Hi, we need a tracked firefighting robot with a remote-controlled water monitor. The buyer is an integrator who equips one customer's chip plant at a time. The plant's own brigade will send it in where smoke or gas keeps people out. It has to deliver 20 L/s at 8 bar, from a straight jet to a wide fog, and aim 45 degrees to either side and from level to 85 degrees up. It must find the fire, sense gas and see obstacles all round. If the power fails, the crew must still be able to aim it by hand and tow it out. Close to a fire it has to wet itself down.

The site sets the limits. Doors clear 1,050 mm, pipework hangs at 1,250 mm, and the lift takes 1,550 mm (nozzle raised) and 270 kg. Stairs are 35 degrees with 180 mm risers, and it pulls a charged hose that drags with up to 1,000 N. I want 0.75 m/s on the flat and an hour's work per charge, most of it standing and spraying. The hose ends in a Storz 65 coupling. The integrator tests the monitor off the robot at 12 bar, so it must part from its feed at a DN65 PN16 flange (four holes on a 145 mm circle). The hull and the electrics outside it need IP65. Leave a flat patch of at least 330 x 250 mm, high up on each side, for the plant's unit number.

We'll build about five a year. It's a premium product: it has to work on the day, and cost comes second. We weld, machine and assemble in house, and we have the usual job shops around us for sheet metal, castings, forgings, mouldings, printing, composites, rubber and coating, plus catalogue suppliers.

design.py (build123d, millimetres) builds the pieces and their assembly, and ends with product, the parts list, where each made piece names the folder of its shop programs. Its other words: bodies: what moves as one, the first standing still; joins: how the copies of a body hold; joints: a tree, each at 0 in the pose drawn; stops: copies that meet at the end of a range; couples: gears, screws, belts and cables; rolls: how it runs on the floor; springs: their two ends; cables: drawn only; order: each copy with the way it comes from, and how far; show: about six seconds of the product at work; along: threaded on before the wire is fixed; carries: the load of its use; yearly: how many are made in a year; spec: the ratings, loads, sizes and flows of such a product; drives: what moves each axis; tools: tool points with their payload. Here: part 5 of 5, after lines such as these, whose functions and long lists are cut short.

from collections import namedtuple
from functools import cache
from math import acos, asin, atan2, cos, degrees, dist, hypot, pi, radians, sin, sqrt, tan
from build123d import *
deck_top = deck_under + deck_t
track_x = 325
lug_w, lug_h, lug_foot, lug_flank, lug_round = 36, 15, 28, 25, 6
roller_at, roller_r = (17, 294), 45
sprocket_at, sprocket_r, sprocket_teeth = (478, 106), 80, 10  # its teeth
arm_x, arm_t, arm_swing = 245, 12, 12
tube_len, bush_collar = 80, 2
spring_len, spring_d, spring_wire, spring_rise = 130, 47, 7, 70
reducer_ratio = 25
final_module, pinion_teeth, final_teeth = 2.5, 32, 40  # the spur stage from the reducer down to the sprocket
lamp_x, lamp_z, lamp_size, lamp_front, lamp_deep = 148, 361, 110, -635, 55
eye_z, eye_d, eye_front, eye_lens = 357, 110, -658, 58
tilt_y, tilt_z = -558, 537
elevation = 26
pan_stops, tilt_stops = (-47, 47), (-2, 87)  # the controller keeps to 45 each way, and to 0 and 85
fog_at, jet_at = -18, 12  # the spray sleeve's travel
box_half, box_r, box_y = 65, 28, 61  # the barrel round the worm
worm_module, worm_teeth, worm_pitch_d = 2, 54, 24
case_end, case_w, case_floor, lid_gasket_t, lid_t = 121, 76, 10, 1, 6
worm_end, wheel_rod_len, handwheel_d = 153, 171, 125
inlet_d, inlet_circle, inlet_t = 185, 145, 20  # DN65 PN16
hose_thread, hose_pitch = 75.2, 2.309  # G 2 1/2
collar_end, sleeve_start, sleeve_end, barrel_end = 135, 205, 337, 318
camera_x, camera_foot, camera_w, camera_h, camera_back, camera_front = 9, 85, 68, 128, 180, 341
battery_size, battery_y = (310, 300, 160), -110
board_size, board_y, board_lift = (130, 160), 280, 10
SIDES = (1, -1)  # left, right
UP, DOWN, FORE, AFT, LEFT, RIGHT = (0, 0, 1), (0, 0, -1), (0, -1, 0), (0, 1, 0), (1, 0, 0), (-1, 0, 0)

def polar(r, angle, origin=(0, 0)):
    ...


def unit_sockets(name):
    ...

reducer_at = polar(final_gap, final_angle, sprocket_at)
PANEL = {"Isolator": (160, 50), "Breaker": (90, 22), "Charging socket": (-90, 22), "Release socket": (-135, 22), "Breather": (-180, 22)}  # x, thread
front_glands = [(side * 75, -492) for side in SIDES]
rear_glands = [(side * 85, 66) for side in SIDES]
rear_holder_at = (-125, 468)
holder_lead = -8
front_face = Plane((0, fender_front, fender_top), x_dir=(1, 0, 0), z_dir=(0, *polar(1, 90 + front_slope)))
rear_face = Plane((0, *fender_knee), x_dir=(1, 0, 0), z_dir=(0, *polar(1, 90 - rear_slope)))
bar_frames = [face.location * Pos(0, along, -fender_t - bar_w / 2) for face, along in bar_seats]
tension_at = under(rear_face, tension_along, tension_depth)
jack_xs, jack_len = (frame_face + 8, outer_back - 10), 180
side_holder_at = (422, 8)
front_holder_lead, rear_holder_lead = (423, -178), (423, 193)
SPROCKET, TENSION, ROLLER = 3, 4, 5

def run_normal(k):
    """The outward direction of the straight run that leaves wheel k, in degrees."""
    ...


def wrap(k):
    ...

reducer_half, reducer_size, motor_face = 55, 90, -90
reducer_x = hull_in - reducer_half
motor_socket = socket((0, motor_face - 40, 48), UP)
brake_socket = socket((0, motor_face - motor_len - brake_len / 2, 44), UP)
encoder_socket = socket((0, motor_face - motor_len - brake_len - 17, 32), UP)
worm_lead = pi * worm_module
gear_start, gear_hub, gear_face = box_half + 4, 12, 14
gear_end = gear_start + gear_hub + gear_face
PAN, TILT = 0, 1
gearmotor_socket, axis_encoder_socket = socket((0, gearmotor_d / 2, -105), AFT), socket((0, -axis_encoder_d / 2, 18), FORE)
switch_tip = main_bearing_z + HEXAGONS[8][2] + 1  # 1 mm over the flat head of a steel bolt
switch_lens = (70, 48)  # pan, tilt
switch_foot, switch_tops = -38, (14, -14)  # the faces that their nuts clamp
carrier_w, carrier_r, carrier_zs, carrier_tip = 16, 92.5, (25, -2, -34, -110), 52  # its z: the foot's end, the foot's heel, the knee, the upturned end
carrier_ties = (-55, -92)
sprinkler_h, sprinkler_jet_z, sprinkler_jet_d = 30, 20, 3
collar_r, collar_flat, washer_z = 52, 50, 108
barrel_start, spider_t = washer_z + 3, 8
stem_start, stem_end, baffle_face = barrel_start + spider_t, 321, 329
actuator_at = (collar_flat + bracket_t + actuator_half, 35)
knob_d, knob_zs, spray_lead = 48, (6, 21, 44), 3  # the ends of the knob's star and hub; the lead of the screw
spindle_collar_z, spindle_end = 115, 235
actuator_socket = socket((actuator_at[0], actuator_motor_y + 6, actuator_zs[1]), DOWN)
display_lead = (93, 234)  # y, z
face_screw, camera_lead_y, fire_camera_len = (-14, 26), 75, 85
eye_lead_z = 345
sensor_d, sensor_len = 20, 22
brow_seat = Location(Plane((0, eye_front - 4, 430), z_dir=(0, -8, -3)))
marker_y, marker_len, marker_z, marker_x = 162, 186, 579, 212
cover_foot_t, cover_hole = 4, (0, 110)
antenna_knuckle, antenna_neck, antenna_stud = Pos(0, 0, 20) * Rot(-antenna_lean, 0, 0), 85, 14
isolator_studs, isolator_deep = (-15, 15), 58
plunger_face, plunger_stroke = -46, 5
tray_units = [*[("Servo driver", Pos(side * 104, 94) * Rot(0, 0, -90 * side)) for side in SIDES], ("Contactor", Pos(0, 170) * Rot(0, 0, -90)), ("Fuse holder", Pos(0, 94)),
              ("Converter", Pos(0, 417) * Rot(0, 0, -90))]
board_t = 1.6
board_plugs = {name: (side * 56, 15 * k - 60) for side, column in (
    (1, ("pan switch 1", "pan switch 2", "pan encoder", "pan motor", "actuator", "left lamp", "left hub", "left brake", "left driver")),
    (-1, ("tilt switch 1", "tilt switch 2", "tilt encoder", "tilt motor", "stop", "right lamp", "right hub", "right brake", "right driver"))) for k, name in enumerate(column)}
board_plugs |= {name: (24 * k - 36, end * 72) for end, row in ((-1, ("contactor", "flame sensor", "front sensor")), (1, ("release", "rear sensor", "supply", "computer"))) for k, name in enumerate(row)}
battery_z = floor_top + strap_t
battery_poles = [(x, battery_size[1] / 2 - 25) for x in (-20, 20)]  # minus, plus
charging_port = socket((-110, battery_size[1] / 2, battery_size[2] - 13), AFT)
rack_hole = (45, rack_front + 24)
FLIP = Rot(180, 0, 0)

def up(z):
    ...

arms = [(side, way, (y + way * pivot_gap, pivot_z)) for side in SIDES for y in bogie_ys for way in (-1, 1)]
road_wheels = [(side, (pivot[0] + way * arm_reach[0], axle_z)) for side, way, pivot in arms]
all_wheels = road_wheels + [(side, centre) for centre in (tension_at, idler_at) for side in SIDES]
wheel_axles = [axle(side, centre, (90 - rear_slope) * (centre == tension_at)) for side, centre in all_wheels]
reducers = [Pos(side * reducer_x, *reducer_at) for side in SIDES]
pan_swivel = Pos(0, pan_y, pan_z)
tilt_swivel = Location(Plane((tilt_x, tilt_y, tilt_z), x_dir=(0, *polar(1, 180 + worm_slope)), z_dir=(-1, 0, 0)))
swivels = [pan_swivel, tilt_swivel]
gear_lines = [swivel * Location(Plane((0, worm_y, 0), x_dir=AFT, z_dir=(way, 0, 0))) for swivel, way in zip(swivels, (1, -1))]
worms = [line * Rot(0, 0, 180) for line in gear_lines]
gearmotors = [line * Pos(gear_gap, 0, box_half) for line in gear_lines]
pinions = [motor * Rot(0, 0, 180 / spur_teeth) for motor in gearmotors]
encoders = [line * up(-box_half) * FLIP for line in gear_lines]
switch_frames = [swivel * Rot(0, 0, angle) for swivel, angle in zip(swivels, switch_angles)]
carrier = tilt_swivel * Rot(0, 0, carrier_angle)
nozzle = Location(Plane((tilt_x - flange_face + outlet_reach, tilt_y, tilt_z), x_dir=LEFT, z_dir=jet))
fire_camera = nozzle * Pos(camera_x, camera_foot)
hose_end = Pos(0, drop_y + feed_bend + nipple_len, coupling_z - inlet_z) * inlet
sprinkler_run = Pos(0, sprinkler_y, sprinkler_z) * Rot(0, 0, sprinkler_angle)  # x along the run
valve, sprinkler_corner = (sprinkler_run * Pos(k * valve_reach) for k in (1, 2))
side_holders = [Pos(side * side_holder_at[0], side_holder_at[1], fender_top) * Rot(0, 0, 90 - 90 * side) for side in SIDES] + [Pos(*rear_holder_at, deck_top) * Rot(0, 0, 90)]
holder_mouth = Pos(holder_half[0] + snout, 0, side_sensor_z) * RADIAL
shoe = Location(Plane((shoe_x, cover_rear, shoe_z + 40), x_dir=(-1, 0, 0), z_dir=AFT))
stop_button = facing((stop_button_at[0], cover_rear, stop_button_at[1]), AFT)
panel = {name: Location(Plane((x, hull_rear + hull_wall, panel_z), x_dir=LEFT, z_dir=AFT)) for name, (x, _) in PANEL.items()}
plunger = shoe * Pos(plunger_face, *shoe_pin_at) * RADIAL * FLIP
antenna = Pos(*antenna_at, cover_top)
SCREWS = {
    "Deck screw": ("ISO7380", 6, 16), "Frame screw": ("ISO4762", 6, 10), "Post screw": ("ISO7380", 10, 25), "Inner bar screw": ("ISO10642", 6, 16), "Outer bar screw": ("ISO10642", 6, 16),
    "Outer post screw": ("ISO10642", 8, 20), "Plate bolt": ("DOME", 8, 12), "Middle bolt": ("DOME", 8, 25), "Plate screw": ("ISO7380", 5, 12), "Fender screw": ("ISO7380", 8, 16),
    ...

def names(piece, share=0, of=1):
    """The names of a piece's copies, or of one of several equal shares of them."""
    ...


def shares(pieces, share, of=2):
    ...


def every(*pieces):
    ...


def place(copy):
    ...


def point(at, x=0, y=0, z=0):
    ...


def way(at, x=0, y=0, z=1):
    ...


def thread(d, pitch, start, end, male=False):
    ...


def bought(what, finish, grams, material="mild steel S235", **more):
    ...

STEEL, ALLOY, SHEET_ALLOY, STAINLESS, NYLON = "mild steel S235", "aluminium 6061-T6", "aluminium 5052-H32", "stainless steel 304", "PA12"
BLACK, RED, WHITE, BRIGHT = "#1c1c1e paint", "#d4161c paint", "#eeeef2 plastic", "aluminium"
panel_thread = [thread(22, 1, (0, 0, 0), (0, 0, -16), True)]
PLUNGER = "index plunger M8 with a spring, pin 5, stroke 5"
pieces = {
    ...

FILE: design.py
    "Antenna": bought("rod antenna 2.4 GHz, screw-on", "#8f919d plastic", 120, "PA6-GF30", threads=[thread(10, 1.5, (0, 0, antenna_neck), (0, 0, antenna_neck + antenna_stud + 2))]),
    "Antenna nut": bought("panel nut M16x1", "chrome", 10, "brass C360", threads=[thread(16, 1, (0, 0, 0), (0, 0, 5))]),
    "Panel nut": bought("panel nut M22x1", "black plastic", 3, "PA6", threads=[thread(22, 1, (0, 0, 0), (0, 0, 5))]),
    "Stop button": bought("mushroom stop button 22 mm, latching, 24 V 10 A, IP67", "red plastic", 55, "PA6", threads=panel_thread),
    "Isolator": bought("battery isolator and circuit breaker 48 V 80 A, IP67", "red plastic", 260, "PA6", threads=[thread(50, 1.5, (0, 0, 0), (0, 0, -16), True)]),
    "Isolator nut": bought("panel nut M50x1.5", "black plastic", 9, "PA6", threads=[thread(50, 1.5, (0, 0, 0), (0, 0, 6))]),
    "Breaker": bought("push-to-reset circuit breaker 48 V 15 A with a boot, IP67", "black plastic", 35, "PA6", threads=panel_thread),
    "Release socket": bought("two-pole socket 24 V 5 A with a cap, IP67", "black plastic", 30, "PA6", threads=panel_thread),
    "Breather": bought("membrane breather vent M22, IP67", "black plastic", 12, "PA6", threads=panel_thread),
    "Charging socket": bought("charging socket 48 V 20 A with a cap, IP67", "black plastic", 45, "PA6", threads=panel_thread),
    "Gas module": bought("six-gas detector module 24 V 2 W", "#d9d9d4 plastic", 380, "ABS"),
    "Plunger body": bought(PLUNGER, "stainless steel", 9, STAINLESS, threads=[thread(8, 1.25, (0, 0, 0), (0, 0, -16), True)]),
    "Plunger pin": bought(PLUNGER, "black plastic", 9, STAINLESS),
    "Battery": bought("lithium battery 48 V 40 Ah with protection circuit, thermistor and a fused charging port", "#27456e paint", 22000, "ABS"),
    "Board spacer": bought("hexagon spacer M3x10, male and female", "brass", 2, "brass C360", threads=[thread(3, 0.5, (0, 0, 0), (0, 0, -5), True), thread(3, 0.5, (0, 0, board_lift), (0, 0, board_lift - 7))]),
    "Servo driver": bought("servo driver 48 V, 30 A, 60 A peak, CAN", BLACK, 600, ALLOY),
    "Contactor": bought("contactor 48 V 150 A, coil 24 V", "black plastic", 400, "PA6"),
    "Fuse holder": bought("fuse holder 58 V with a 125 A fuse", "black plastic", 70, "PA6"),
    "Converter": bought("DC converter 48 V to 24 V, 480 W", BRIGHT, 560, ALLOY),
    "Computer": bought("fanless vision computer 24 V 25 W, IP65", "grey paint", 1200, ALLOY),
    "Radio": bought("control and video radio 24 V 8 W, IP65", BLACK, 250, ALLOY),
    "Network switch": bought("network switch 24 V 3 W, five ports, IP65", BLACK, 180, ALLOY),
    "Sensor hub": bought("passive distributor for 24 V and CAN, six sockets, IP67", "yellow plastic", 140, "PA6"),
}
pieces["Idler screw"]["finish"] = pieces["Encoder screw"]["finish"] = "blackened steel"
pieces["Outlet elbow"]["threads"] = [thread(hose_thread, hose_pitch, (0, 0, collar_end), (0, 0, washer_z + 6))]
pieces["Nozzle barrel"]["threads"] = [thread(hose_thread, hose_pitch, (0, 0, barrel_start), (0, 0, collar_end - 5), True)]

# ---- What moves as one
HANDS, AXES = ("left", "right"), ("pan", "tilt")
arm_names = [f"{hand} arm {k}" for hand in HANDS for k in (1, 2, 3, 4)]
wheel_names = [f"{hand} wheel {k}" for hand in HANDS for k in (1, 2, 3, 4)] + [f"{hand} {kind}" for kind in ("tension wheel", "idler") for hand in HANDS]
drums, stubs = every("Wheel", "Idler"), every("Wheel stub", "Tension axle", "Idler axle")
outer_seals = every("Hub cap", "Axle seal")
on_spigot = ["Swivel spigot", "Main bearing inner", "Top bearing inner", "Worm wheel", "Wheel key", "Spigot circlip", "Flange seal", "Flange dowel", "Limit sleeve", "Limit bolt"]
on_sleeve = every("Spray sleeve", "Sleeve yoke", "Teeth ring", "Ring screw", "Actuator rod", "Yoke screw")
gear_cases, gear_lids, lid_gaskets = every("Gear case", "Tilt gear case"), every("Gear lid", "Tilt gear lid"), every("Lid gasket", "Tilt lid gasket")
switches = every("Long proximity switch", "Proximity switch")
actuator_shell = every("Actuator case", "Actuator motor", "Actuator rear cap", "Actuator front cap")
bodies = {
    "hull": ["Hull tub-1"],
    **{f"{hand} sprocket": shares(["Drive shaft", "Final key", "Final gear", "Drive bearing inner", "Drive key", "Sprocket hub", "Sprocket", "Sprocket drum", "Sprocket screw", "Shaft circlip",
                                   "Cup bearing inner"], k) for k, hand in enumerate(HANDS)},
    **{f"{hand} pinion": shares(["Drive pinion", "Pinion key", "Reducer output", "Reducer screw"], k) for k, hand in enumerate(HANDS)},
    **{f"{hand} rotor": shares(["Drive rotor", "Reducer input", "Hub clamp screw"], k) for k, hand in enumerate(HANDS)},
    **{f"{hand} roller": names("Top roller", k, 2) for k, hand in enumerate(HANDS)},
    **{arm: shares(["Wheel arm", "Arm tube", "Arm bush", "Wheel stub"], k, 8) + shares(["Wheel bearing inner", "Wheel spacer", "Stub circlip"], k, 12) for k, arm in enumerate(arm_names)},
    **{wheel: [drums[k], outer_seals[k], *shares(["Wheel bearing outer", "Hub seal"], k, 12)] for k, wheel in enumerate(wheel_names)},
    "loop": every("Swivel housing", "Riser elbow", "Loop bend", "Drain cock", "Bearing retainer", "Retainer screw", "Main bearing outer", "Top bearing outer", "Switch holder", "Holder screw", "Switch block",
                  "Switch bracket", "Block screw", "Cable carrier", "Swivel screw", "Switch nut", "Worm bearing outer", "Axis encoder", "Encoder screw", "Case screw", "Gearhead screw", "Pan motor", "Tilt motor",
                  "Lid seal", "Lid screw", "Swivel seal", "Grease nipple") + gear_cases + gear_lids + lid_gaskets + switches,
    "pan worm": [*shares(["Worm", "Worm bearing inner", "Magnet holder", "Encoder magnet", "Gear spacer", "Gear circlip", "Handwheel screw"], 0), "Spur gear-1", "Gear key-1", "Handwheel-1"],
    "pan pinion": ["Pan motor shaft-1", "Spur gear-2", "Gear key-2", "Gear washer-1", "Gear screw-1"],
    "tilt worm": [*shares(["Worm", "Worm bearing inner", "Magnet holder", "Encoder magnet", "Gear spacer", "Gear circlip", "Handwheel screw"], 1), "Spur gear-3", "Gear key-3", "Handwheel rod-1", "Rod screw-1", "Crank handwheel-1"],
    "tilt pinion": ["Tilt motor shaft-1", "Spur gear-4", "Gear key-4", "Gear washer-2", "Gear screw-2"],
    "nozzle": shares(on_spigot, 1) + every("Flange screw", "Outlet elbow", "Hose washer", "Nozzle barrel", "Sleeve seal", "Spider", "Baffle stem", "Stem screw", "Baffle", "Baffle washer",
                                           "Baffle screw", "Nozzle bracket", "Bracket screw", "Actuator screw", "Camera case", "Camera screw", "Camera front cap", "Camera rear cap",
                                           "Cap screw", "Camera face", "Face screw", "Fire camera", "Camera display", "Camera knob", "Camera grommet") + actuator_shell,
    "sleeve": on_sleeve,
    "spray knob": every("Actuator spindle", "Actuator knob"),
    "valve lever": ["Valve lever-1"],
    "plunger": ["Plunger pin-1"],
}


def hinge(name, on, moves, at, axis, **more):
    return {"name": name, "type": "hinge", "on": on, "moves": moves, "at": list(at), "axis": list(axis), **more}


ROLLING = (1, 0, 0)  # a wheel that turns this way rolls toward -y
joints = [
    *[hinge(f"{hand} track", "hull", f"{hand} sprocket", (side * track_x, *sprocket_at), ROLLING) for hand, side in zip(HANDS, SIDES)],
    *[hinge(f"{hand} pinion", "hull", f"{hand} pinion", (side * reducer_x, *reducer_at), ROLLING) for hand, side in zip(HANDS, SIDES)],
    *[hinge(f"{hand} rotor", "hull", f"{hand} rotor", point(at, y=motor_face), AFT) for hand, at in zip(HANDS, reducers)],
    *[hinge(f"{hand} roller", "hull", f"{hand} roller", (side * track_x, *roller_at), ROLLING) for hand, side in zip(HANDS, SIDES)],
    *[hinge(arm, "hull", arm, (side * (arm_x + tube_len / 2), *pivot), (lean, 0, 0), range=[0, arm_swing]) for arm, (side, lean, pivot) in zip(arm_names, arms)],
    *[hinge(wheel, on, wheel, (side * track_x, *centre), ROLLING) for wheel, on, (side, centre) in zip(wheel_names, arm_names + ["hull"] * 4, all_wheels)],
    hinge("pan", "hull", "loop", point(pan_swivel), UP, range=list(pan_stops)),
    hinge("tilt", "loop", "nozzle", point(tilt_swivel), way(tilt_swivel), range=[a - elevation for a in tilt_stops]),
    *[hinge(f"{axis} {part}", "loop", f"{axis} {part}", point(at), way(at)) for part, frames in (("worm", worms), ("pinion", pinions)) for axis, at in zip(AXES, frames)],
    {"name": "spray", "type": "slide", "on": "nozzle", "moves": "sleeve", "at": point(nozzle, z=sleeve_start), "axis": way(nozzle), "range": [fog_at, jet_at]},
    hinge("spray knob", "nozzle", "spray knob", point(nozzle, *actuator_at, spindle_collar_z), way(nozzle)),
    hinge("sprinkler valve", "hull", "valve lever", point(valve), DOWN, range=[0, 90], holds_by=every("Valve body", "Valve lever")),
    {"name": "plunger", "type": "slide", "on": "hull", "moves": "plunger", "at": point(plunger), "axis": way(plunger), "range": [0, plunger_stroke], "holds_by": every("Plunger body", "Plunger pin")},
]
stops = [{"joint": arm, "at": at, "between": [f"Wheel arm-{k + 1}", f"Stop pin-{k + 1}"]} for k, arm in enumerate(arm_names) for at in (0, arm_swing)]
stops += [{"joint": "spray", "at": fog_at, "between": ["Spray sleeve-1", "Nozzle barrel-1"]}, {"joint": "spray", "at": jet_at, "between": ["Actuator rod-1", "Actuator case-1"]}]
stops += [{"joint": axis, "at": at, "between": [f"Limit sleeve-{2 * k + n + 1}", f"Bearing retainer-{k + 1}"]}
          for k, (axis, ends) in enumerate(zip(AXES, (pan_stops, [a - elevation for a in tilt_stops]))) for n, at in enumerate(ends)]
stops += [{"joint": "plunger", "at": at, "between": every("Plunger pin", "Plunger body")} for at in (0, plunger_stroke)]
stops += [{"joint": "sprinkler valve", "at": at, "between": every("Valve lever", "Valve body")} for at in (0, 90)]
springs = [{"copy": spring, "from": [arm_names[2 * k], point(place(spring))], "to": [arm_names[2 * k + 1], point(place(spring), z=spring_len)]} for k, spring in enumerate(names("Bogie spring"))]


def on_track(joint, drum, side):
    k = SIDES.index(side)
    return {"follows": joint, "drive": f"{HANDS[k]} track", "between": [drum, f"Sprocket-{k + 1}"], "belt": f"Track-{k + 1}"}


couples = [
    *[{"follows": f"{hand} pinion", "drive": f"{hand} track", "ratio": -final_teeth / pinion_teeth, "between": shares(["Drive pinion", "Final gear"], k)} for k, hand in enumerate(HANDS)],
    *[{"follows": f"{hand} rotor", "drive": f"{hand} pinion", "ratio": reducer_ratio, "between": shares(["Reducer input", "Reducer output"], k), "unit": True} for k, hand in enumerate(HANDS)],
    *[on_track(wheel, drum, side) for wheel, drum, (side, _) in zip(wheel_names, drums, all_wheels)],
    *[on_track(f"{hand} roller", roller, side) for hand, roller, side in zip(HANDS, names("Top roller"), SIDES)],
    {"follows": "pan worm", "drive": "pan", "ratio": -worm_teeth, "between": ["Worm-1", "Worm wheel-1"]},
    {"follows": "tilt worm", "drive": "tilt", "ratio": -worm_teeth, "between": ["Worm-2", "Worm wheel-2"]},
    {"follows": "pan pinion", "drive": "pan worm", "ratio": -1, "between": ["Spur gear-2", "Spur gear-1"]},
    {"follows": "tilt pinion", "drive": "tilt worm", "ratio": -1, "between": ["Spur gear-4", "Spur gear-3"]},
    {"follows": "spray knob", "drive": "spray", "ratio": -360 / spray_lead, "between": every("Actuator spindle", "Actuator rod"), "unit": True},
]


def joined(how, first, second):
    """Each of the first copies with its share of the second."""
    return [[a, second[k * len(second) // len(first)], how] for k, a in enumerate(first)]


# Every machine screw and pipe thread goes in with thread locker, which also seals it. Track frames, reducers, drive housings, gear cases, gear motors,
# axis encoders and the camera's caps lie on flange sealant. Neither is drawn or listed
joins = [
    # MIG welds: the hull in aluminium, the running gear in steel
    *joined("weld", every("Hull nose", "Hull tail", "Hull rim", "Battery tray"), ["Hull tub-1"]),
    *joined("weld", every("Cross member", "Weld nut"), ["Hull rim-1"]),
    *joined("weld", names("Stop pin"), every("Left track frame", "Right track frame")),
    *joined("weld", names("Arm tube"), names("Wheel arm")),
    *joined("weld", names("Wheel stub"), names("Wheel arm")),
    # TIG welds in aluminium
    *[[a, b, "weld"] for run in (["Hose nipple-1", "Feed elbow-2", "Drop pipe-1", "Feed elbow-1", "Feed pipe-1", "Inlet flange-2"], ["Inlet flange-1", "Inlet spool-1", "Monitor base-1"],
                                 ["Swivel housing-1", "Riser elbow-1", "Loop bend-1", "Swivel housing-2"], ["Branch boss-1", "Feed pipe-1"]) for a, b in zip(run, run[1:])],
    # bushes, bearings, seals and dowels; most bearing seats are drawn at their nominal size, and are cut to k5 and N7
    *joined("press", names("Arm bush"), names("Arm tube")),
    *joined("press", names("Wheel bearing outer"), drums),
    *joined("press", names("Wheel bearing inner"), stubs),
    *[join for kind, shaft, housing in (("Drive", "Drive shaft", "Drive housing"), ("Main", "Swivel spigot", "Swivel housing"), ("Worm", "Worm", "Swivel housing"))
      for part, seat in (("inner", shaft), ("outer", housing)) for join in joined("press", names(f"{kind} bearing {part}"), names(seat))],
    *joined("press", names("Drive seal"), names("Drive housing")),
    *joined("press", names("Lid seal"), gear_lids),
    *joined("press", names("Hub seal"), drums),
    *joined("press", outer_seals, drums),
    *joined("press", names("Cup bearing inner"), names("Drive shaft")),
    *joined("press", names("Cup seal"), names("Bearing cup")),
    *joined("press", names("Drive dowel"), names("Drive housing")),
    *joined("press", names("Diamond pin"), names("Drive housing")),
    *joined("press", names("Flange dowel"), every("Monitor base", "Outlet elbow")),
    *joined("press", names("Top bearing inner"), names("Swivel spigot")),
    *joined("glue", names("Top bearing outer"), names("Swivel housing")),  # a sliding fit, set with a retaining compound that a puller parts
    ["Shoe insert-1", "Gas shoe-1", "press"],
    # rivet nuts, motor clamps, magnets, the pad and the hood
    *joined("stake", names("Rivet nut"), ["Housing foot-1"]),
    *joined("clamp", names("Reducer input"), names("Drive rotor")),
    *joined("glue", names("Magnet holder"), names("Worm")),
    *joined("glue", names("Encoder magnet"), names("Magnet holder")),
    ["Battery pad-1", "Battery strap-1", "glue"],
    ["Tall housing-1", "Housing foot-1", "glue"],
    # bedded in sealant
    *joined("glue", names("Range sensor"), ["Left front holder-1", "Left rear holder-1", "Side holder-1", "Right front holder-1", "Right rear holder-1", "Side holder-2", "Side holder-3", "Eye case-1"]),
    *joined("glue", every("Front camera", "Flame sensor"), ["Eye case-1"]),
    *joined("glue", every("Fire camera", "Camera display", "Infrared ring"), every("Camera front cap", "Camera case", "Front camera")),
    *joined("glue", names("Lamp reflector"), names("Lamp housing")),
    # circlips spring into their grooves; O-rings and grommets are stretched or squeezed into theirs
    *[join for clip, seats in (("Pivot circlip", names("Pivot post")), ("Roller circlip", names("Roller post")), ("Stub circlip", stubs), ("Shaft circlip", names("Drive shaft")), ("Drive circlip", names("Drive housing")),
                               ("Spigot circlip", names("Swivel spigot")), ("Gear circlip", names("Worm")), ("Swivel seal", names("Swivel housing")), ("Sleeve seal", ["Nozzle barrel-1"]),
                               ("Fender grommet", every("Left fender", "Right fender")), ("Deck grommet", ["Rear deck-1"]), ("Bar grommet", ["Lamp bar-1"]), ("Rack grommet", ["Rack-1"]),
                               ("Camera grommet", ["Camera rear cap-1"]))
      for join in joined("snap", names(clip), seats)],
]


# ---- Order of assembly
def put(copy_names, source=None, travel=0, **more):
    return [{"put": copy_names, **({"from": list(source), "travel": travel} if source else {}), **more}]


def axial(copy_names, travel, sign=1):
    """Each copy comes along its own z; those that come the same way share a step."""
    ways = {}
    for name in copy_names:
        ways.setdefault(tuple(way(place(name), z=sign)), []).append(name)
    return [step for source, same in ways.items() for step in put(same, source, travel)]


def driven(piece, share=0, of=1):
    return axial(names(piece, share, of), SCREWS[piece][2] + 2)


def one_by_one(piece, share=0, of=1):
    return [step for name in names(piece, share, of) for step in axial([name], SCREWS[piece][2] + 2)]


def sideways(copy_names, travel):
    return [step for name in copy_names for step in put([name], way(place(name), 1, 0, 0), travel)]


def from_the_side(name, *first):
    return put([name], path=[*first, [150 if place(name).position.X > 0 else -150, 0, 0], [0, 0, 100]])

def keyed(key, travel):
    return put([key], path=[way(place(key), 4, 0, 0), way(place(key), z=travel)])


def bearing(kind, number, travel, sign=1):
    return axial([f"{kind} bearing inner-{number}", f"{kind} bearing outer-{number}"], travel, sign)


def group(name, *steps):
    return [{"group": name, "steps": [step for some in steps for step in some]}]


def built(name, steps, source, travel, **more):
    return group(name, *steps) + put([f"@{name}"], source, travel, **more)


def track_frame_steps(k):
    hand, out, inward = HANDS[k], (SIDES[k], 0, 0), [-70 * SIDES[k], 0, 0]
    inside_screws = put(names("Post washer", k, 2), path=[[-15 * SIDES[k], 0, 0], [0, 10, 0], inward, [0, 0, 350]]) + put(names("Post screw", k, 2), path=[inward, [0, 10, 0], [0, 0, 350]])
    inside_screws += [step for name, y in zip(names("Frame screw", k, 2), (40, -30)) for step in put([name], path=[inward, [0, y, 0], [0, 0, 350]])]
    return built(f"{hand} frame", [
        put([f"{hand.title()} track frame-1"]), put(names("Stop pin", k, 2), out, 30), put(shares(["Fender bar", "Tension bar"], k), out, 30), driven("Inner bar screw", k, 2),
        put(shares(["Pivot post", "Roller post", "Idler axle"], k), out, 30), axial(names("Axle washer", k, 2), 10), driven("Axle screw", k, 2)], out, 60) + inside_screws


def drive_steps(k):
    hand, side = HANDS[k], SIDES[k]
    own = lambda *kinds: shares(kinds, k)
    out, inward = (side, 0, 0), (-side, 0, 0)
    unit = group(f"{hand} drive", put(own("Reducer case", "Reducer output", "Reducer input")), put(own("Drive motor", "Drive rotor", "Drive brake", "Drive encoder"), FORE, 60), driven("Motor bolt", k, 2),
                 axial(own("Hub clamp screw"), 70))
    pinion = built(f"{hand} pinion", [put(own("Drive pinion")), sideways(own("Pinion key"), 20)], out, 100)
    shaft = built(f"{hand} shaft", [put(own("Drive shaft")), sideways(own("Final key"), 20), put(own("Final gear"), out, 200)], inward, 210)
    case = built(f"{hand} final drive", [put(own("Drive housing")), put(own("Drive dowel", "Diamond pin"), inward, 30), bearing("Drive", k + 1, 40), put(own("Drive circlip"), out, 20), put(own("Drive seal"), out, 20), shaft], out, 60)
    sprocket = sideways(own("Drive key"), 20) + [step for name in (*own("Sprocket hub"), own("Sprocket drum")[0], *own("Sprocket"), own("Sprocket drum")[1]) for step in put([name], out, 170)]
    cup = put(own("Shaft circlip"), out, 80) + put(own("Cup seal"), out, 30) + bearing("Cup", k + 1, 20) + put(own("Bearing cup"), out, 30)
    return (unit + put([f"@{hand} drive"], path=[[-side * 45, 0, 0], [0, -15, 0], [0, 0, 220]]) + driven("Reducer bolt", k, 2) + pinion + axial(own("Reducer screw"), 75) + case + driven("Drive bolt", k, 2)
            + sprocket + driven("Sprocket screw", k, 2) + cup)


def arm_steps(k):
    out = (arms[k][0], 0, 0)
    own = lambda *kinds: shares(kinds, k, 8)
    return built(arm_names[k], [put(own("Wheel arm")), put(own("Arm tube"), out, 30), put(own("Wheel stub"), out, 30), axial(own("Arm bush"), 30, -1)], out, 220)


def wheel_steps(k, **more):
    steps = [put([drums[k]]), bearing("Wheel", 2 * k + 1, 50, -1), axial([f"Hub seal-{k + 1}"], 30, -1), axial([f"Wheel spacer-{k + 1}"], 90), bearing("Wheel", 2 * k + 2, 50)]
    return built(wheel_names[k], steps, way(wheel_axles[k]), 190, **more) + axial([f"Stub circlip-{k + 1}"], 90) + axial([outer_seals[k]], 85)


def track_steps(k):
    """The slack belt is lifted until its lugs let the top roller in, and then the tension wheel, whose axle is pushed to the inner end of its slot."""
    lifted = lambda wheel: {f"Track-{k + 1}": [0, *(round(v, 1) for v in polar(lug_h + 3, run_normal(wheel) - wrap(wheel) / 2))]}
    roller = put([f"Top roller-{k + 1}"], (SIDES[k], 0, 0), 190, aside=lifted(ROLLER)) + axial([f"Roller circlip-{k + 1}"], 70)
    return roller + wheel_steps(len(road_wheels) + k, aside=lifted(TENSION))


def limit_steps(k):
    return axial(shares(["Flange dowel", "Limit sleeve"], k), 20) + axial(names("Limit bolt", k, 2), 27)


def swivel_steps(k):
    axis = AXES[k]
    own = lambda *kinds: shares(kinds, k)
    along, line = way(swivels[k]), way(gear_lines[k])
    seals = [step for seal in own("Swivel seal")[::-1] for step in axial([seal], 105, -1)] + axial(own("Grease nipple"), 10)
    spigot = built(f"{axis} spigot", [put(own("Swivel spigot")), put(own("Bearing retainer"), along, 130), bearing("Main", k + 1, 120), sideways(own("Wheel key"), 20), put(own("Worm wheel"), along, 100),
                                      put(own("Spigot circlip"), along, 60), bearing("Top", k + 1, 50)], way(swivels[k], z=-1), 130)
    back = way(gear_lines[k], z=-1)
    motor = built(f"{axis} gear case", [put([gear_cases[k]]), put(every(f"{axis.title()} motor", f"{axis.title()} motor shaft"), back, 40), driven("Gearhead screw", k, 2),
                                        keyed(own("Gear key")[1], 60), axial(own("Spur gear")[1:], 70), axial(own("Gear washer"), 30), axial(own("Gear screw"), 40)], way(gear_lines[k], 1, 0, 0), 80)
    worm = (bearing("Worm", 2 * k + 1, 20) + motor + one_by_one("Case screw", k, 2) + put(own("Worm"), back, 230, lead=worm_lead, at=point(worms[k])) + bearing("Worm", 2 * k + 2, 20)
            + axial(own("Magnet holder"), 10) + axial(own("Encoder magnet"), 10))
    over_the_end = lambda start: {"path": [way(gear_lines[k], z=worm_end - start + 1), way(gear_lines[k], -250, 0, 0)]}
    gears = (put(own("Gear spacer"), **over_the_end(box_half)) + keyed(own("Gear key")[0], 55) + put(own("Spur gear")[:1], **over_the_end(gear_start)) + put(own("Gear circlip"), **over_the_end(gear_end))
             + put([lid_gaskets[k]], **over_the_end(case_end - 1)) + put([gear_lids[k]], **over_the_end(case_end)) + put(own("Lid seal"), line, 34) + one_by_one("Lid screw", k, 2))
    return seals + spigot + driven("Retainer screw", k, 2) + worm + axial(own("Axis encoder"), 20) + driven("Encoder screw", k, 2) + gears + switch_steps(k)


def switch_steps(k):
    nuts, outward = names("Switch nut", k, 2), way(switch_frames[k], 30, 0, 0)
    over_the_tail = switch_tip + switch_lens[k] - switch_tops[k] + 0.5
    steps = [put([("Switch holder-1", "Switch block-1")[k]]), axial(switches[2 * k:2 * k + 2], switch_lens[k] + 2, -1), put(nuts[::2], path=[way(swivels[k], z=over_the_tail), outward]), axial(nuts[1::2], 22)]
    if k == PAN:
        return group("pan switches", *steps) + put(["@pan switches"], path=[outward]) + driven("Holder screw")
    steps += [put(["Switch bracket-1"], path=[outward, way(switch_frames[k], z=-40)]), driven("Block screw")]
    return group("tilt switches", *steps) + put(["@tilt switches"], path=[outward]) + driven("Swivel screw", 0, 2)


def fender_steps(k):
    hand = HANDS[k].title()
    holders = put([f"{hand} front holder-1"], UP, 30) + put([f"{hand} rear holder-1"], UP, 30) + put([f"Side holder-{k + 1}"], UP, 30)
    return built(f"{HANDS[k]} fender", [put([f"{hand} fender-1"]), axial(names("Fender grommet", k, 2), 10), holders, driven("Sensor screw", k, 2), axial(names("Range sensor")[3 * k:3 * k + 3], 30)], UP, 200)


ahead, behind = way(nozzle), way(nozzle, z=-1)
hull_steps = group("hull weldment", put(["Hull tub-1"]), put(["Battery tray-1"], UP, 220), put(["Hull nose-1"], FORE, 60), put(["Hull tail-1"], AFT, 30),
                   built("rim", [put(["Hull rim-1"]), put(every("Cross member", "Weld nut"), DOWN, 30)], UP, 50)) + put(["@hull weldment"])
tray_steps = built("electronics", [
    put(["Electronics tray-1"]), put(every("Servo driver", "Contactor", "Fuse holder", "Converter"), UP, 30), axial(names("Unit screw")[:2 * len(tray_units)], 10), axial(names("Board spacer"), 10),
    put(["Control board-1"], UP, 70), driven("Board screw")], UP, 220)
camera_steps = built("fire camera", [
    put(["Camera case-1"]), axial(every("Camera front cap", "Camera rear cap"), 20), axial(["Camera grommet-1"], 12), driven("Cap screw"), axial(["Camera face-1"], 20), driven("Face screw"), axial(["Fire camera-1"], 100),
    sideways(["Camera display-1"], 20), axial(["Camera knob-1"], 12)], way(nozzle, 0, 1, 0), 30)
nozzle_steps = [
    *built("outlet", [put(["Outlet elbow-1"]), limit_steps(1)], LEFT, 30), *one_by_one("Flange screw"), *sideways(["Cable carrier-1"], 60), *driven("Swivel screw", 1, 2),
    *put(["Hose washer-1"], ahead, 40),
    *built("barrel", [put(["Nozzle barrel-1"]), built("stem", [put(["Spider-1"]), put(["Baffle stem-1"], ahead, 20), driven("Stem screw")], behind, 220), put(["Sleeve seal-1"], ahead, 30),
                      put(["Baffle-1"], ahead, 30), put(["Baffle washer-1"], ahead, 10), driven("Baffle screw")], ahead, 40),
    *built("spray sleeve", [put(["Spray sleeve-1"]), put(["Sleeve yoke-1"], behind, 140), put(["Teeth ring-1"], ahead, 20), driven("Ring screw")], ahead, 150),
    *built("nozzle gear", [put(["Nozzle bracket-1"]), put(actuator_shell + every("Actuator rod", "Actuator spindle", "Actuator knob"), LEFT, 30), driven("Actuator screw"), camera_steps, driven("Camera screw")], LEFT, 130),
    *driven("Bracket screw"), *driven("Yoke screw"),
]
monitor_steps = built("monitor", [
    put(["Swivel housing-1"]), put(["Riser elbow-1"], UP, 30), put(["Loop bend-1"], RIGHT, 30), put(["Swivel housing-2"], LEFT, 30), axial(["Drain cock-1"], 20), swivel_steps(0), swivel_steps(1),
    axial(every("Handwheel", "Handwheel rod"), 30), driven("Rod screw"), axial(["Crank handwheel-1"], 30), driven("Handwheel screw"), axial(names("Flange seal"), 15, -1), nozzle_steps], UP, 100)
cover_steps = built("covers", [
    put(["Middle cover-1"]), put(["Front cover-1"], FORE, 30), put(["Rear cover-1"], AFT, 30),
    built("rack", [put(["Rack-1"]), axial(["Rack grommet-1"], 10), axial(every("Computer", "Radio", "Network switch"), 30), axial(names("Unit screw")[2 * len(tray_units):], 10)], UP, 30), driven("Rack screw"),
    built("housing", [put(["Housing foot-1"]), put(names("Rivet nut"), DOWN, 15), put(["Tall housing-1"], UP, 20)], UP, 260), driven("Housing screw"), sideways(names("Marker lamp"), 20), driven("Marker screw"), put(["Antenna foot-1"], UP, 25), put(["Antenna nut-1"], path=[[0, 0, -20], [0, -30, 0], [0, 0, -260]]), axial(["Antenna-1"], 20),
    axial(["Stop button-1"], 50), axial(["Panel nut-1"], 50),
    axial(["Gas shoe-1"], 20), driven("Shoe screw"), axial(["Shoe insert-1"], 12)], UP, 320)
along_run = way(sprinkler_run, 1, 0, 0)
sprinkler_steps = [*put(["Sprinkler riser-1"], UP, 20), *put(["Riser head-1"], UP, 20), *put(every("Valve body", "Valve lever"), along_run, 14), *put(["Sprinkler elbow-1"], along_run, 14), *put(["Sprinkler head-1"], UP, 20)]
order = [
    *hull_steps, *track_frame_steps(0), *track_frame_steps(1), *drive_steps(0), *drive_steps(1), *axial(every(*PANEL, "Tow eye"), 60),
    *[step for some, travel in ((["Isolator nut-1", *names("Panel nut")[1:]], 58), (every("Tow washer", "Tow nut"), 40)) for name in some
      for step in put([name], path=[[0, -travel, 0], [-place(name).position.X / 4, 0, 0], [0, 0, 250]])],
    *tray_steps, *axial(names("Seal washer"), 10), *driven("Floor screw"),
    *put(["Battery-1"], UP, 220), *built("strap", [put(["Battery strap-1"]), put(["Battery pad-1"], DOWN, 170)], UP, 220), *driven("Strap screw"), *axial(names("Strap nut"), 20),
    *axial(names("Tension axle"), 30), *[step for k in range(8) for step in arm_steps(k)], *axial(names("Pivot circlip"), 130),
    *[step for k, out in enumerate((LEFT, RIGHT)) for step in put(names("Bogie spring", k, 2), out, 60)],
    *[step for k, (_, centre) in enumerate(all_wheels) if centre != tension_at for step in wheel_steps(k)],
    *put(names("Track"), in_place="wound"),  # they are endless: each is hooked over its sprocket, and walked onto idler and road wheels from the side
    *track_steps(0), *track_steps(1),
    *put(["Left outer frame-1"], LEFT, 30), *put(["Right outer frame-1"], RIGHT, 30), *driven("Outer post screw"), *driven("Outer bar screw"),
    *axial(names("Idler washer"), 10), *driven("Idler screw"), *put(names("Jack nut"), way(bar_frames[-1], 0, 1, 0), 40), *axial(names("Jack washer"), 10),
    *put(["Deck gasket-1"], UP, 170),
    *put(every("Deck spacer", "Base spacer"), UP, 170),
    *built("front deck", [put(["Front deck-1"]), axial(names("Cable gland", 0, 2), 15), put(["Lamp bar-1"], FORE, 60), driven("Lamp bar screw"), axial(["Bar grommet-1"], 12, -1),
                          put(names("Lamp bar cap"), UP, 60), driven("Bar cap screw")], UP, 170),
    *built("rear deck", [put(["Rear deck-1"]), axial(names("Cable gland", 1, 2), 15), put(names("Sensor hub"), UP, 20), driven("Hub screw"), axial(["Deck grommet-1"], 12), put(["Side holder-3"], UP, 20),
                         axial(names("Small seal washer"), 10), driven("Rear sensor screw"), axial(["Range sensor-7"], 30)], UP, 170), *driven("Deck screw"),
    *built("eye", [put(["Eye case-1"]), axial(every("Front camera", "Infrared ring"), 60), axial(["Flame sensor-1", "Range sensor-8"], 30)], FORE, 30), *driven("Eye screw"),
    *put(names("Lamp bracket"), FORE, 30), *driven("Lamp bracket screw"), *[step for k in (0, 1) for step in put(shares(["Lamp housing", "Lamp reflector"], k), FORE, 60)], *driven("Lamp screw"),
    *[step for k, x in enumerate((-25, 25)) for step in put(names("Lamp nut")[k::2], path=[[0, 8, 0], [x, 0, 0], [0, 0, -60], [0, -150, 0]])],
    *built("monitor base", [put(["Monitor base-1"]), put(["Inlet spool-1"], AFT, 30), put(["Inlet flange-1"], AFT, 30), limit_steps(0)], UP, 100), *driven("Base bolt"), *put(["Flange gasket-1"], AFT, 20),
    *put(["Pipe saddle-1"], UP, 30), *built("feed", [put(["Feed pipe-1"]), put(["Branch boss-1"], UP, 20), put(["Inlet flange-2"], FORE, 30), put(["Feed elbow-1"], AFT, 30), put(["Drop pipe-1"], DOWN, 30), put(["Feed elbow-2"], DOWN, 30),
                                                    put(["Hose nipple-1"], AFT, 30), put(["Hose coupling-1"], AFT, 30)], UP, 400),
    *[step for name in names("Inlet nut") for step in from_the_side(name)], *axial(names("Inlet bolt"), 62), *put(["Pipe cap-1"], UP, 60), *axial(names("Clamp washer"), 10), *driven("Clamp screw"),
    *put(names("Cowl rail"), UP, 60), *driven("Rail screw"), *put(every("Left cowl", "Right cowl"), UP, 160), *driven("Cowl screw"),
    *fender_steps(0), *fender_steps(1), *driven("Fender screw"), *driven("Fender bolt"), *axial(names("Jack screw"), jack_len + 2), *cover_steps, *driven("Cover screw"), *sprinkler_steps,
    *put(["Gas module-1"], UP, 100), *axial(every("Plunger body", "Plunger pin"), 26), *monitor_steps, *[step for name in names("Flange bolt") for step in from_the_side(name, [0, 0, -18])],
    *[step for k, out in enumerate((LEFT, RIGHT)) for step in put(names("Side plate", k, 2), out, 30)], *axial(names("Middle washer"), 10), *driven("Middle bolt"), *driven("Plate bolt"), *driven("Plate screw"),
]

# ---- Cables. A corner is a point on the hull, or (body, point).
def lead(d, *stations, finish="black rubber"):
    """A cable along straight runs, with bends of at least three diameters' radius at their corners."""
    stations = [s if isinstance(s[0], str) else ("hull", s) for s in stations]
    owners, spots = [s[0] for s in stations], [Vector(s[1]) for s in stations]
    runs = [b - a for a, b in zip(spots, spots[1:])]
    through = [(owners[0], spots[0], runs[0])]
    for owner, spot, before, after in zip(owners[1:], spots[1:], runs, runs[1:]):
        reach = max(3.2 * d * tan(radians(before.get_angle(after) / 2)), min(0.3 * before.length, 0.3 * after.length, 30) * (owner != "hull"), 2)
        through += [(owner, spot - before.normalized() * reach, before), (owner, spot + after.normalized() * reach, after)]
    through.append((owners[-1], spots[-1], runs[-1]))
    return {"d": d, "finish": finish, "through": [[owner, [round(v, 1) for v in at], [round(v, 3) for v in run.normalized()]] for owner, at, run in through]}


def out_of(mouth, reach, body="hull"):
    return [(body, point(mouth)), (body, point(mouth, z=reach))]


def into(mouth, reach):
    return out_of(mouth, reach)[::-1]


def plug(copy, k):
    return place(copy) * unit_sockets(copy.rpartition("-")[0])[k]


def to_board(name, height=60):
    return into(place("Control board-1") * Pos(*board_plugs[name], board_t), height)


def loom(side, lane, points):
    """Corners of the left side's route, moved into a cable's own lane."""
    return [(side * x + lane[0], y + lane[1], z + lane[1]) for x, y, z in points]


def by_front_gland(side, lane):
    x, y = front_glands[0]
    return loom(side, lane, [(x, y, deck_top + 62), (x, y, 294), (110, -440, 255), (186, -300, 235), (186, 62, 235), (70, 62, 235)])


def by_rear_gland(side, lane):
    return loom(side, lane, [(*rear_glands[0], deck_top + 85), (*rear_glands[0], 262)])


def to_switch(side, lane, k):
    """From behind the battery up to the network switch."""
    return [*by_rear_gland(side, lane)[::-1], (side * 70, 90, 510), (side * 10, cover_hole[1], 550), *into(plug("Network switch-1", k), 40 + 8 * k)]


def on_loop(*points):
    return [("loop", p) for p in points]


def hanging(side, lane, bight):
    """A free bight, down to a front gland."""
    return [*[(x + side * lane[0], y + lane[1], z) for x, y, z in bight], *by_front_gland(side, lane)]


def past_pan(lane):
    return [*on_loop(*loom(1, lane, pan_ties)), *hanging(1, lane, pan_bight)]


def round_tilt(lane, ties):
    """The ties are x, radius and angle about the tilt axis."""
    return on_loop(*[(x + lane[0], *polar(r + lane[1], angle, (tilt_y, tilt_z))) for x, r, angle in ties])


def off_nozzle(lane):
    """The last tie lies by the tilt axis, so that the lead only flexes there."""
    return [*[("nozzle", point(nozzle, x + lane[0], y + lane[1], z)) for x, y, z in nozzle_ties], *hanging(1, lane, pan_bight)]


def past_tilt(lane):
    """Along the cable carrier."""
    ties = [point(carrier, carrier_r + 8 + lane[0] / 3, lane[1], z) for z in (carrier_ties[0], carrier_zs[-1] - 4)]
    return [*on_loop(*ties), *hanging(-1, lane, tilt_bight)]


def under_fender(side, face, at):
    return [tuple(face.from_local_coords((side * at[0], at[1], z))) for z in (sensor_leads[at], -36)]


LANES = [polar(8.8, a) for a in (35, 100, 165)] + [(0, 0)] + [polar(8.8, a) for a in (-25, -75, -115, -150)]  # in a gland, with resin between them
RED_LEAD = "red rubber"
sensor_leads = {front_holder_lead: 25, rear_holder_lead: 18}
minus, plus = (Pos(x, battery_y + y + 9, battery_z + battery_size[2] + 6) * Rot(-90, 0, 0) for x, y in battery_poles)
isolator_poles = [panel["Isolator"] * Pos(x, 0, -isolator_deep) * FLIP for x in isolator_studs]
breaker_poles = [panel["Breaker"] * Pos(x, 0, -30) * FLIP for x in (-5, 5)]
drivers = names("Servo driver")
switch_tails = [place(name) * up(switch_lens[k // 2]) for k, name in enumerate(switches)]
# The leads are tied to the monitor at these points, and hang free in a bight from the last of them to the gland: slack for the whole of pan and tilt. The ties aren't drawn
pan_ties, pan_bight = [(40, -484, 618), (50, -498, 560), (68, -496, 500)], [(45, -455, 445), (-10, -530, 400)]
over_tilt, tilt_bight = [(-60, 100, 100), (-60, 100, 55), (-88, 82, 5), (-90, 84, -24), (-80, 102, -44)], [(30, -550, 425), (-35, -578, 405)]
under_tilt = [(-138, 84, 232), (-140, 84, 262), (-146, 84, 292)]
nozzle_ties = [(34, 80, 62), (32, 8, -22)]
eye_side = [(0, -530, eye_lead_z), (-30, -515, 400)]

# Supply rails
#   48 V: lithium battery, 40 Ah, 100 A; 125 A fuse beside its pole; 80 A isolator and breaker on the tail; contactor; two servo drivers, 30 A and 60 A peak each;
#         the charging socket goes to the battery's own fused port
#   24 V: converter behind the isolator and the 15 A breaker on the tail, limited to 20 A; to the control board, which makes 3.3 V (1 A) for itself;
#         each branch that leaves the board has a self-resetting fuse of its own
#   24 V from outside, on the release socket, opens both brakes through diodes, so that a dead robot can be towed by its eyes
# Loads and inputs, each on a cable of its own with both leads
#   track motors (3 x 6 mm2) and their encoders: servo drivers, commanded over a CAN bus that they share only with the computer, and that stays under deck and covers
#   track brakes (24 V 0.8 A) and contactor coil (24 V 0.3 A): MOSFET outputs of the board, fed through the stop button, so that it drops the drives and applies the brakes
#   pan motor (3.3 A), tilt motor (2.2 A), spray actuator (0.8 A): three H-bridges on the board, also fed through the stop button
#   axis encoders, front and rear range sensors: 24 V and a second CAN bus from the board; four proximity switches and the flame sensor: its inputs
#   work lamps (2 A each): MOSFET outputs; side and corner range sensors, marker lamps, gas module: the two hubs
#   computer (24 V and CAN from the board); network switch, and from it radio and both cameras, with power on the same cable; status display: from the fire camera; antenna: coaxial from the radio
cables = [
    lead(8, *out_of(plus, 45), *into(plug("Fuse holder-1", 0), 50), finish=RED_LEAD),
    lead(8, *out_of(plug("Fuse holder-1", 1), 95), (70, 260, 280), *into(isolator_poles[0], 50), finish=RED_LEAD),
    lead(8, *out_of(isolator_poles[1], 60), (70, 330, 262), *into(plug("Contactor-1", 2), 55), finish=RED_LEAD),
    lead(4, *out_of(isolator_poles[1], 14), (160, 425, 290), *into(breaker_poles[1], 42), finish=RED_LEAD),
    lead(4, *out_of(breaker_poles[0], 35), *into(plug("Converter-1", 2), 50), finish=RED_LEAD),
    lead(7, *out_of(place("Battery-1") * charging_port, 340), *into(panel["Charging socket"] * up(-30) * FLIP, 45)),
    lead(4, *out_of(panel["Release socket"] * up(-30) * FLIP, 60), (-90, 375, 245), *to_board("release", 70)),
    lead(4, *out_of(minus, 40), (-30, 300, 280), *into(plug("Converter-1", 0), 70)),
    lead(6, *out_of(plug("Converter-1", 1), 40), *to_board("supply", 78)),
    lead(4, *out_of(plug("Contactor-1", 1), 22), *to_board("contactor", 80)),
    lead(5, *out_of(stop_button * up(-45) * FLIP, 40), (-85, 150, 470), *by_rear_gland(-1, LANES[4]), *to_board("stop", 90)),
    lead(7, *out_of(plug("Computer-1", 0), 40), (*rack_hole, 868), (*rack_hole, 720), (20, cover_hole[1], 640), (12, cover_hole[1], 550), (75, 80, 510), *by_rear_gland(1, LANES[2]), *to_board("computer", 90)),
    lead(5, *out_of(plug("Computer-1", 1), 55), (rack_hole[0] - 7, rack_hole[1], 885), (rack_hole[0] - 7, rack_hole[1], 748), (30, 125, 748), *into(plug("Network switch-1", 4), 70)),
    lead(5, *out_of(plug("Network switch-1", 3), 75), *into(plug("Radio-1", 1), 40)),
    lead(5, *out_of(plug("Radio-1", 0), 40), (0, cover_hole[1] + 14, 640), (0, cover_hole[1] + 14, 545), (110, 330, 530), *into(antenna * up(-20) * FLIP, 42)),
    lead(4, ("hull", point(shoe, z=6.2)), point(shoe, z=-50), *into(plug("Sensor hub-1", 5), 120)),
    lead(3, *out_of(place("Range sensor-7") * up(-sensor_len) * FLIP, 31), (rear_holder_at[0], rear_holder_at[1] + holder_lead, 285), (-60, 460, 285), *to_board("rear sensor", 70)),
    lead(3, *out_of(place("Range sensor-8") * up(-sensor_len) * FLIP, 31), (0, eye_front + 53, eye_lead_z - 4), *loom(1, (0, -4), eye_side), *by_front_gland(-1, LANES[6]), *to_board("front sensor", 90)),
    lead(3, *out_of(brow_seat * up(-sensor_len) * FLIP, 34), (-30, -530, 425), *by_front_gland(-1, LANES[7]), *to_board("flame sensor", 95)),
    lead(6, (0, eye_front + 44, eye_lead_z + 2), *loom(1, (0, 2), eye_side), *by_front_gland(-1, LANES[1])[:-1], *to_switch(-1, LANES[1], 0)),
    lead(6, *out_of(place("Fire camera-1") * up(-fire_camera_len) * FLIP, 14, "nozzle"), *[("nozzle", point(fire_camera, 0, camera_lead_y, z)) for z in (205, 140)], *off_nozzle(LANES[1])[:-1],
         *to_switch(1, LANES[4], 1)),
    lead(3, *[("nozzle", point(fire_camera, x, display_lead[0], z)) for x, z in ((camera_w / 2 - 3, display_lead[1]), (12, display_lead[1]), (12, camera_front - fire_camera_len))]),
    lead(6, *out_of(nozzle * actuator_socket, 24, "nozzle"), *off_nozzle(LANES[0]), *to_board("actuator", 75)),
    lead(6, *out_of(gearmotors[0] * gearmotor_socket, 23, "loop"), *on_loop((70, -300, 622), (92, -430, 632)), *past_pan(LANES[2]), *to_board("pan motor", 70)),
    lead(4, *out_of(encoders[0] * axis_encoder_socket, 38, "loop"), *on_loop((-50, -305, 629), (70, -306, 629), (88, -430, 638)), *past_pan(LANES[3]), *to_board("pan encoder", 65)),
    lead(6, *out_of(gearmotors[1] * gearmotor_socket, 22, "loop"), *round_tilt(LANES[0], over_tilt), *past_tilt(LANES[0]), *to_board("tilt motor", 70)),
    lead(4, *out_of(encoders[1] * axis_encoder_socket, 24, "loop"), *on_loop((-60, -640, 622)), *round_tilt(LANES[3], over_tilt), *past_tilt(LANES[3]), *to_board("tilt encoder", 65)),
]
for k, (hand, side) in enumerate(zip(HANDS, SIDES)):
    socket_of = lambda n: plug(drivers[k], n)
    hub = lambda n, height: into(plug(f"Sensor hub-{k + 1}", n), height)
    cables += [
        lead(6, *out_of(plug("Contactor-1", 0), 28 + 10 * k), *into(socket_of(0), 50), finish=RED_LEAD),
        lead(6, *out_of(minus, 50 + 10 * k), *into(socket_of(1), 85)),
        lead(12, *out_of(reducers[k] * motor_socket, 48), *into(socket_of(4), 109)),
        lead(4, *out_of(reducers[k] * encoder_socket, 24), *into(socket_of(3), 60)),
        lead(4, *out_of(socket_of(2), 35), (side * 85, 160, 215), *to_board(f"{hand} driver", 62)),
        lead(4, *out_of(reducers[k] * brake_socket, 22), *to_board(f"{hand} brake", 100)),
        lead(6, *hub(0, 50)[::-1], *by_rear_gland(side, LANES[0]), *to_board(f"{hand} hub", 80)),
        lead(3, *under_fender(side, front_face, front_holder_lead), (side * 423, -340, 428), (side * 423, -130, 428), (side * 190, -130, 428), *hub(1, 70)),
        lead(3, *out_of(side_holders[k] * holder_mouth * up(-sensor_len) * FLIP, 31), (side * (side_holder_at[0] + holder_lead), side_holder_at[1], 425), (side * 330, 75, 425), (side * 190, 75, 425), *hub(2, 66)),
        lead(3, *under_fender(side, rear_face, rear_holder_lead), (side * 417, 500, 283), (side * 417, 368, 422), (side * 417, 250, 428), (side * 190, 250, 428), *hub(4, 70)),
        lead(3, (side * marker_x, marker_y, marker_z), (side * 145, marker_y, marker_z), *hub(3, 100)),
        lead(5, (side * (lamp_x - 45), lamp_front + lamp_deep, 390), (side * (lamp_x - 45), -563, 390), (side * 70, -545, 392), *by_front_gland(side, LANES[4]), *to_board(f"{hand} lamp", 80)),
    ]
    for n in (0, 1):
        tail = switch_tails[2 * k + n]
        lane = LANES[5 + n if side > 0 else 2 + 3 * n]
        if side > 0:
            onward = [*out_of(tail, 34, "loop"), *past_pan(lane)]
        else:
            narrow = [v / 2 for v in lane]
            onward = [*out_of(tail, 16, "loop"), *round_tilt(narrow, under_tilt), ("loop", point(carrier, carrier_r + 10, narrow[1], carrier_zs[2])), *past_tilt(lane)]
        cables.append(lead(3, *onward, *to_board(f"{AXES[k]} switch {n + 1}", 55 + 5 * n)))

product = {
    "name": "Tracked firefighting robot",
    "yearly": 5,
    "pieces": pieces,
    "bodies": bodies,
    "joins": joins,
    "joints": joints,
    "stops": stops,
    "couples": couples,
    "springs": springs,
    "rolls": {"along": list(FORE), "wheels": [[f"{hand} track", f"Track-{k + 1}"] for k, hand in enumerate(HANDS)]},
    # Pitched more than 15 degrees nose up, as the board's inertial sensor tells, the controller keeps the nozzle above 26 degrees: a flatter jet would rear the robot on stairs.
    "drives": [
        *[{"joint": f"{hand} track", "by": shares(["Drive motor", "Drive rotor"], k), "rated": 90, "peak": 180, "speed": 576, "brake": True} for k, hand in enumerate(HANDS)],
        {"joint": "pan", "by": every("Pan motor", "Pan motor shaft"), "rated": 46, "peak": 58, "speed": 24},  # the board limits both motors to 4.2 A
        {"joint": "tilt", "by": every("Tilt motor", "Tilt motor shaft"), "rated": 68, "peak": 125, "speed": 10},
        {"joint": "spray", "by": every("Actuator case", "Actuator rod"), "rated": 500, "peak": 600, "speed": 6},
    ],
    "tools": [{"on": "Baffle-1", "at": point(nozzle, z=baffle_face), "payload_kg": 1}],  # the water in the nozzle
    "cables": cables,
    "order": order,
    "show": [
        {"move": {"roll": 400}, "seconds": 1.5},
        {"move": {"pan": 35, "tilt": 30, "spray": jet_at}, "light": True, "seconds": 1.5},
        {"move": {"pan": -35, "tilt": -15, "spray": fog_at}, "seconds": 2},
        {"move": {"pan": 0, "tilt": 0, "spray": 0}, "seconds": 1.5},
    ],
    "carries": [{"on": ["Nozzle barrel-1"], "newtons": 800, "way": behind},  # the jet's reaction at 20 L/s and 8 bar
                {"on": ["Hose coupling-1"], "newtons": 1000, "way": list(AFT)}],  # the hose that it drags
    "spec": {
        "grams": 215000,
        "volts": 48, "watts": 2300, "run_hours": 1,
        "ip": 65,  # of the hull and of each unit outside it; the covers only keep off spray
        "loads": [{"in": "Loop bend-1", "bar": 12}],  # the test pressure
        "mates": [["Inlet flange-1", f"PCD {inlet_circle}"]],
        "flows": [{"of": "water", "bar": 8, "in": point(hose_end), "out": point(nozzle, 34, 0, sleeve_end - 4), "bore": 3},  # the narrowest is the ring round the baffle
                  {"of": "water", "bar": 8, "in": point(hose_end), "out": point(place("Sprinkler head-1"), z=sprinkler_jet_z), "open": {"sprinkler valve": 0}, "shut": {"sprinkler valve": 90}, "bore": 6}],
    },
}
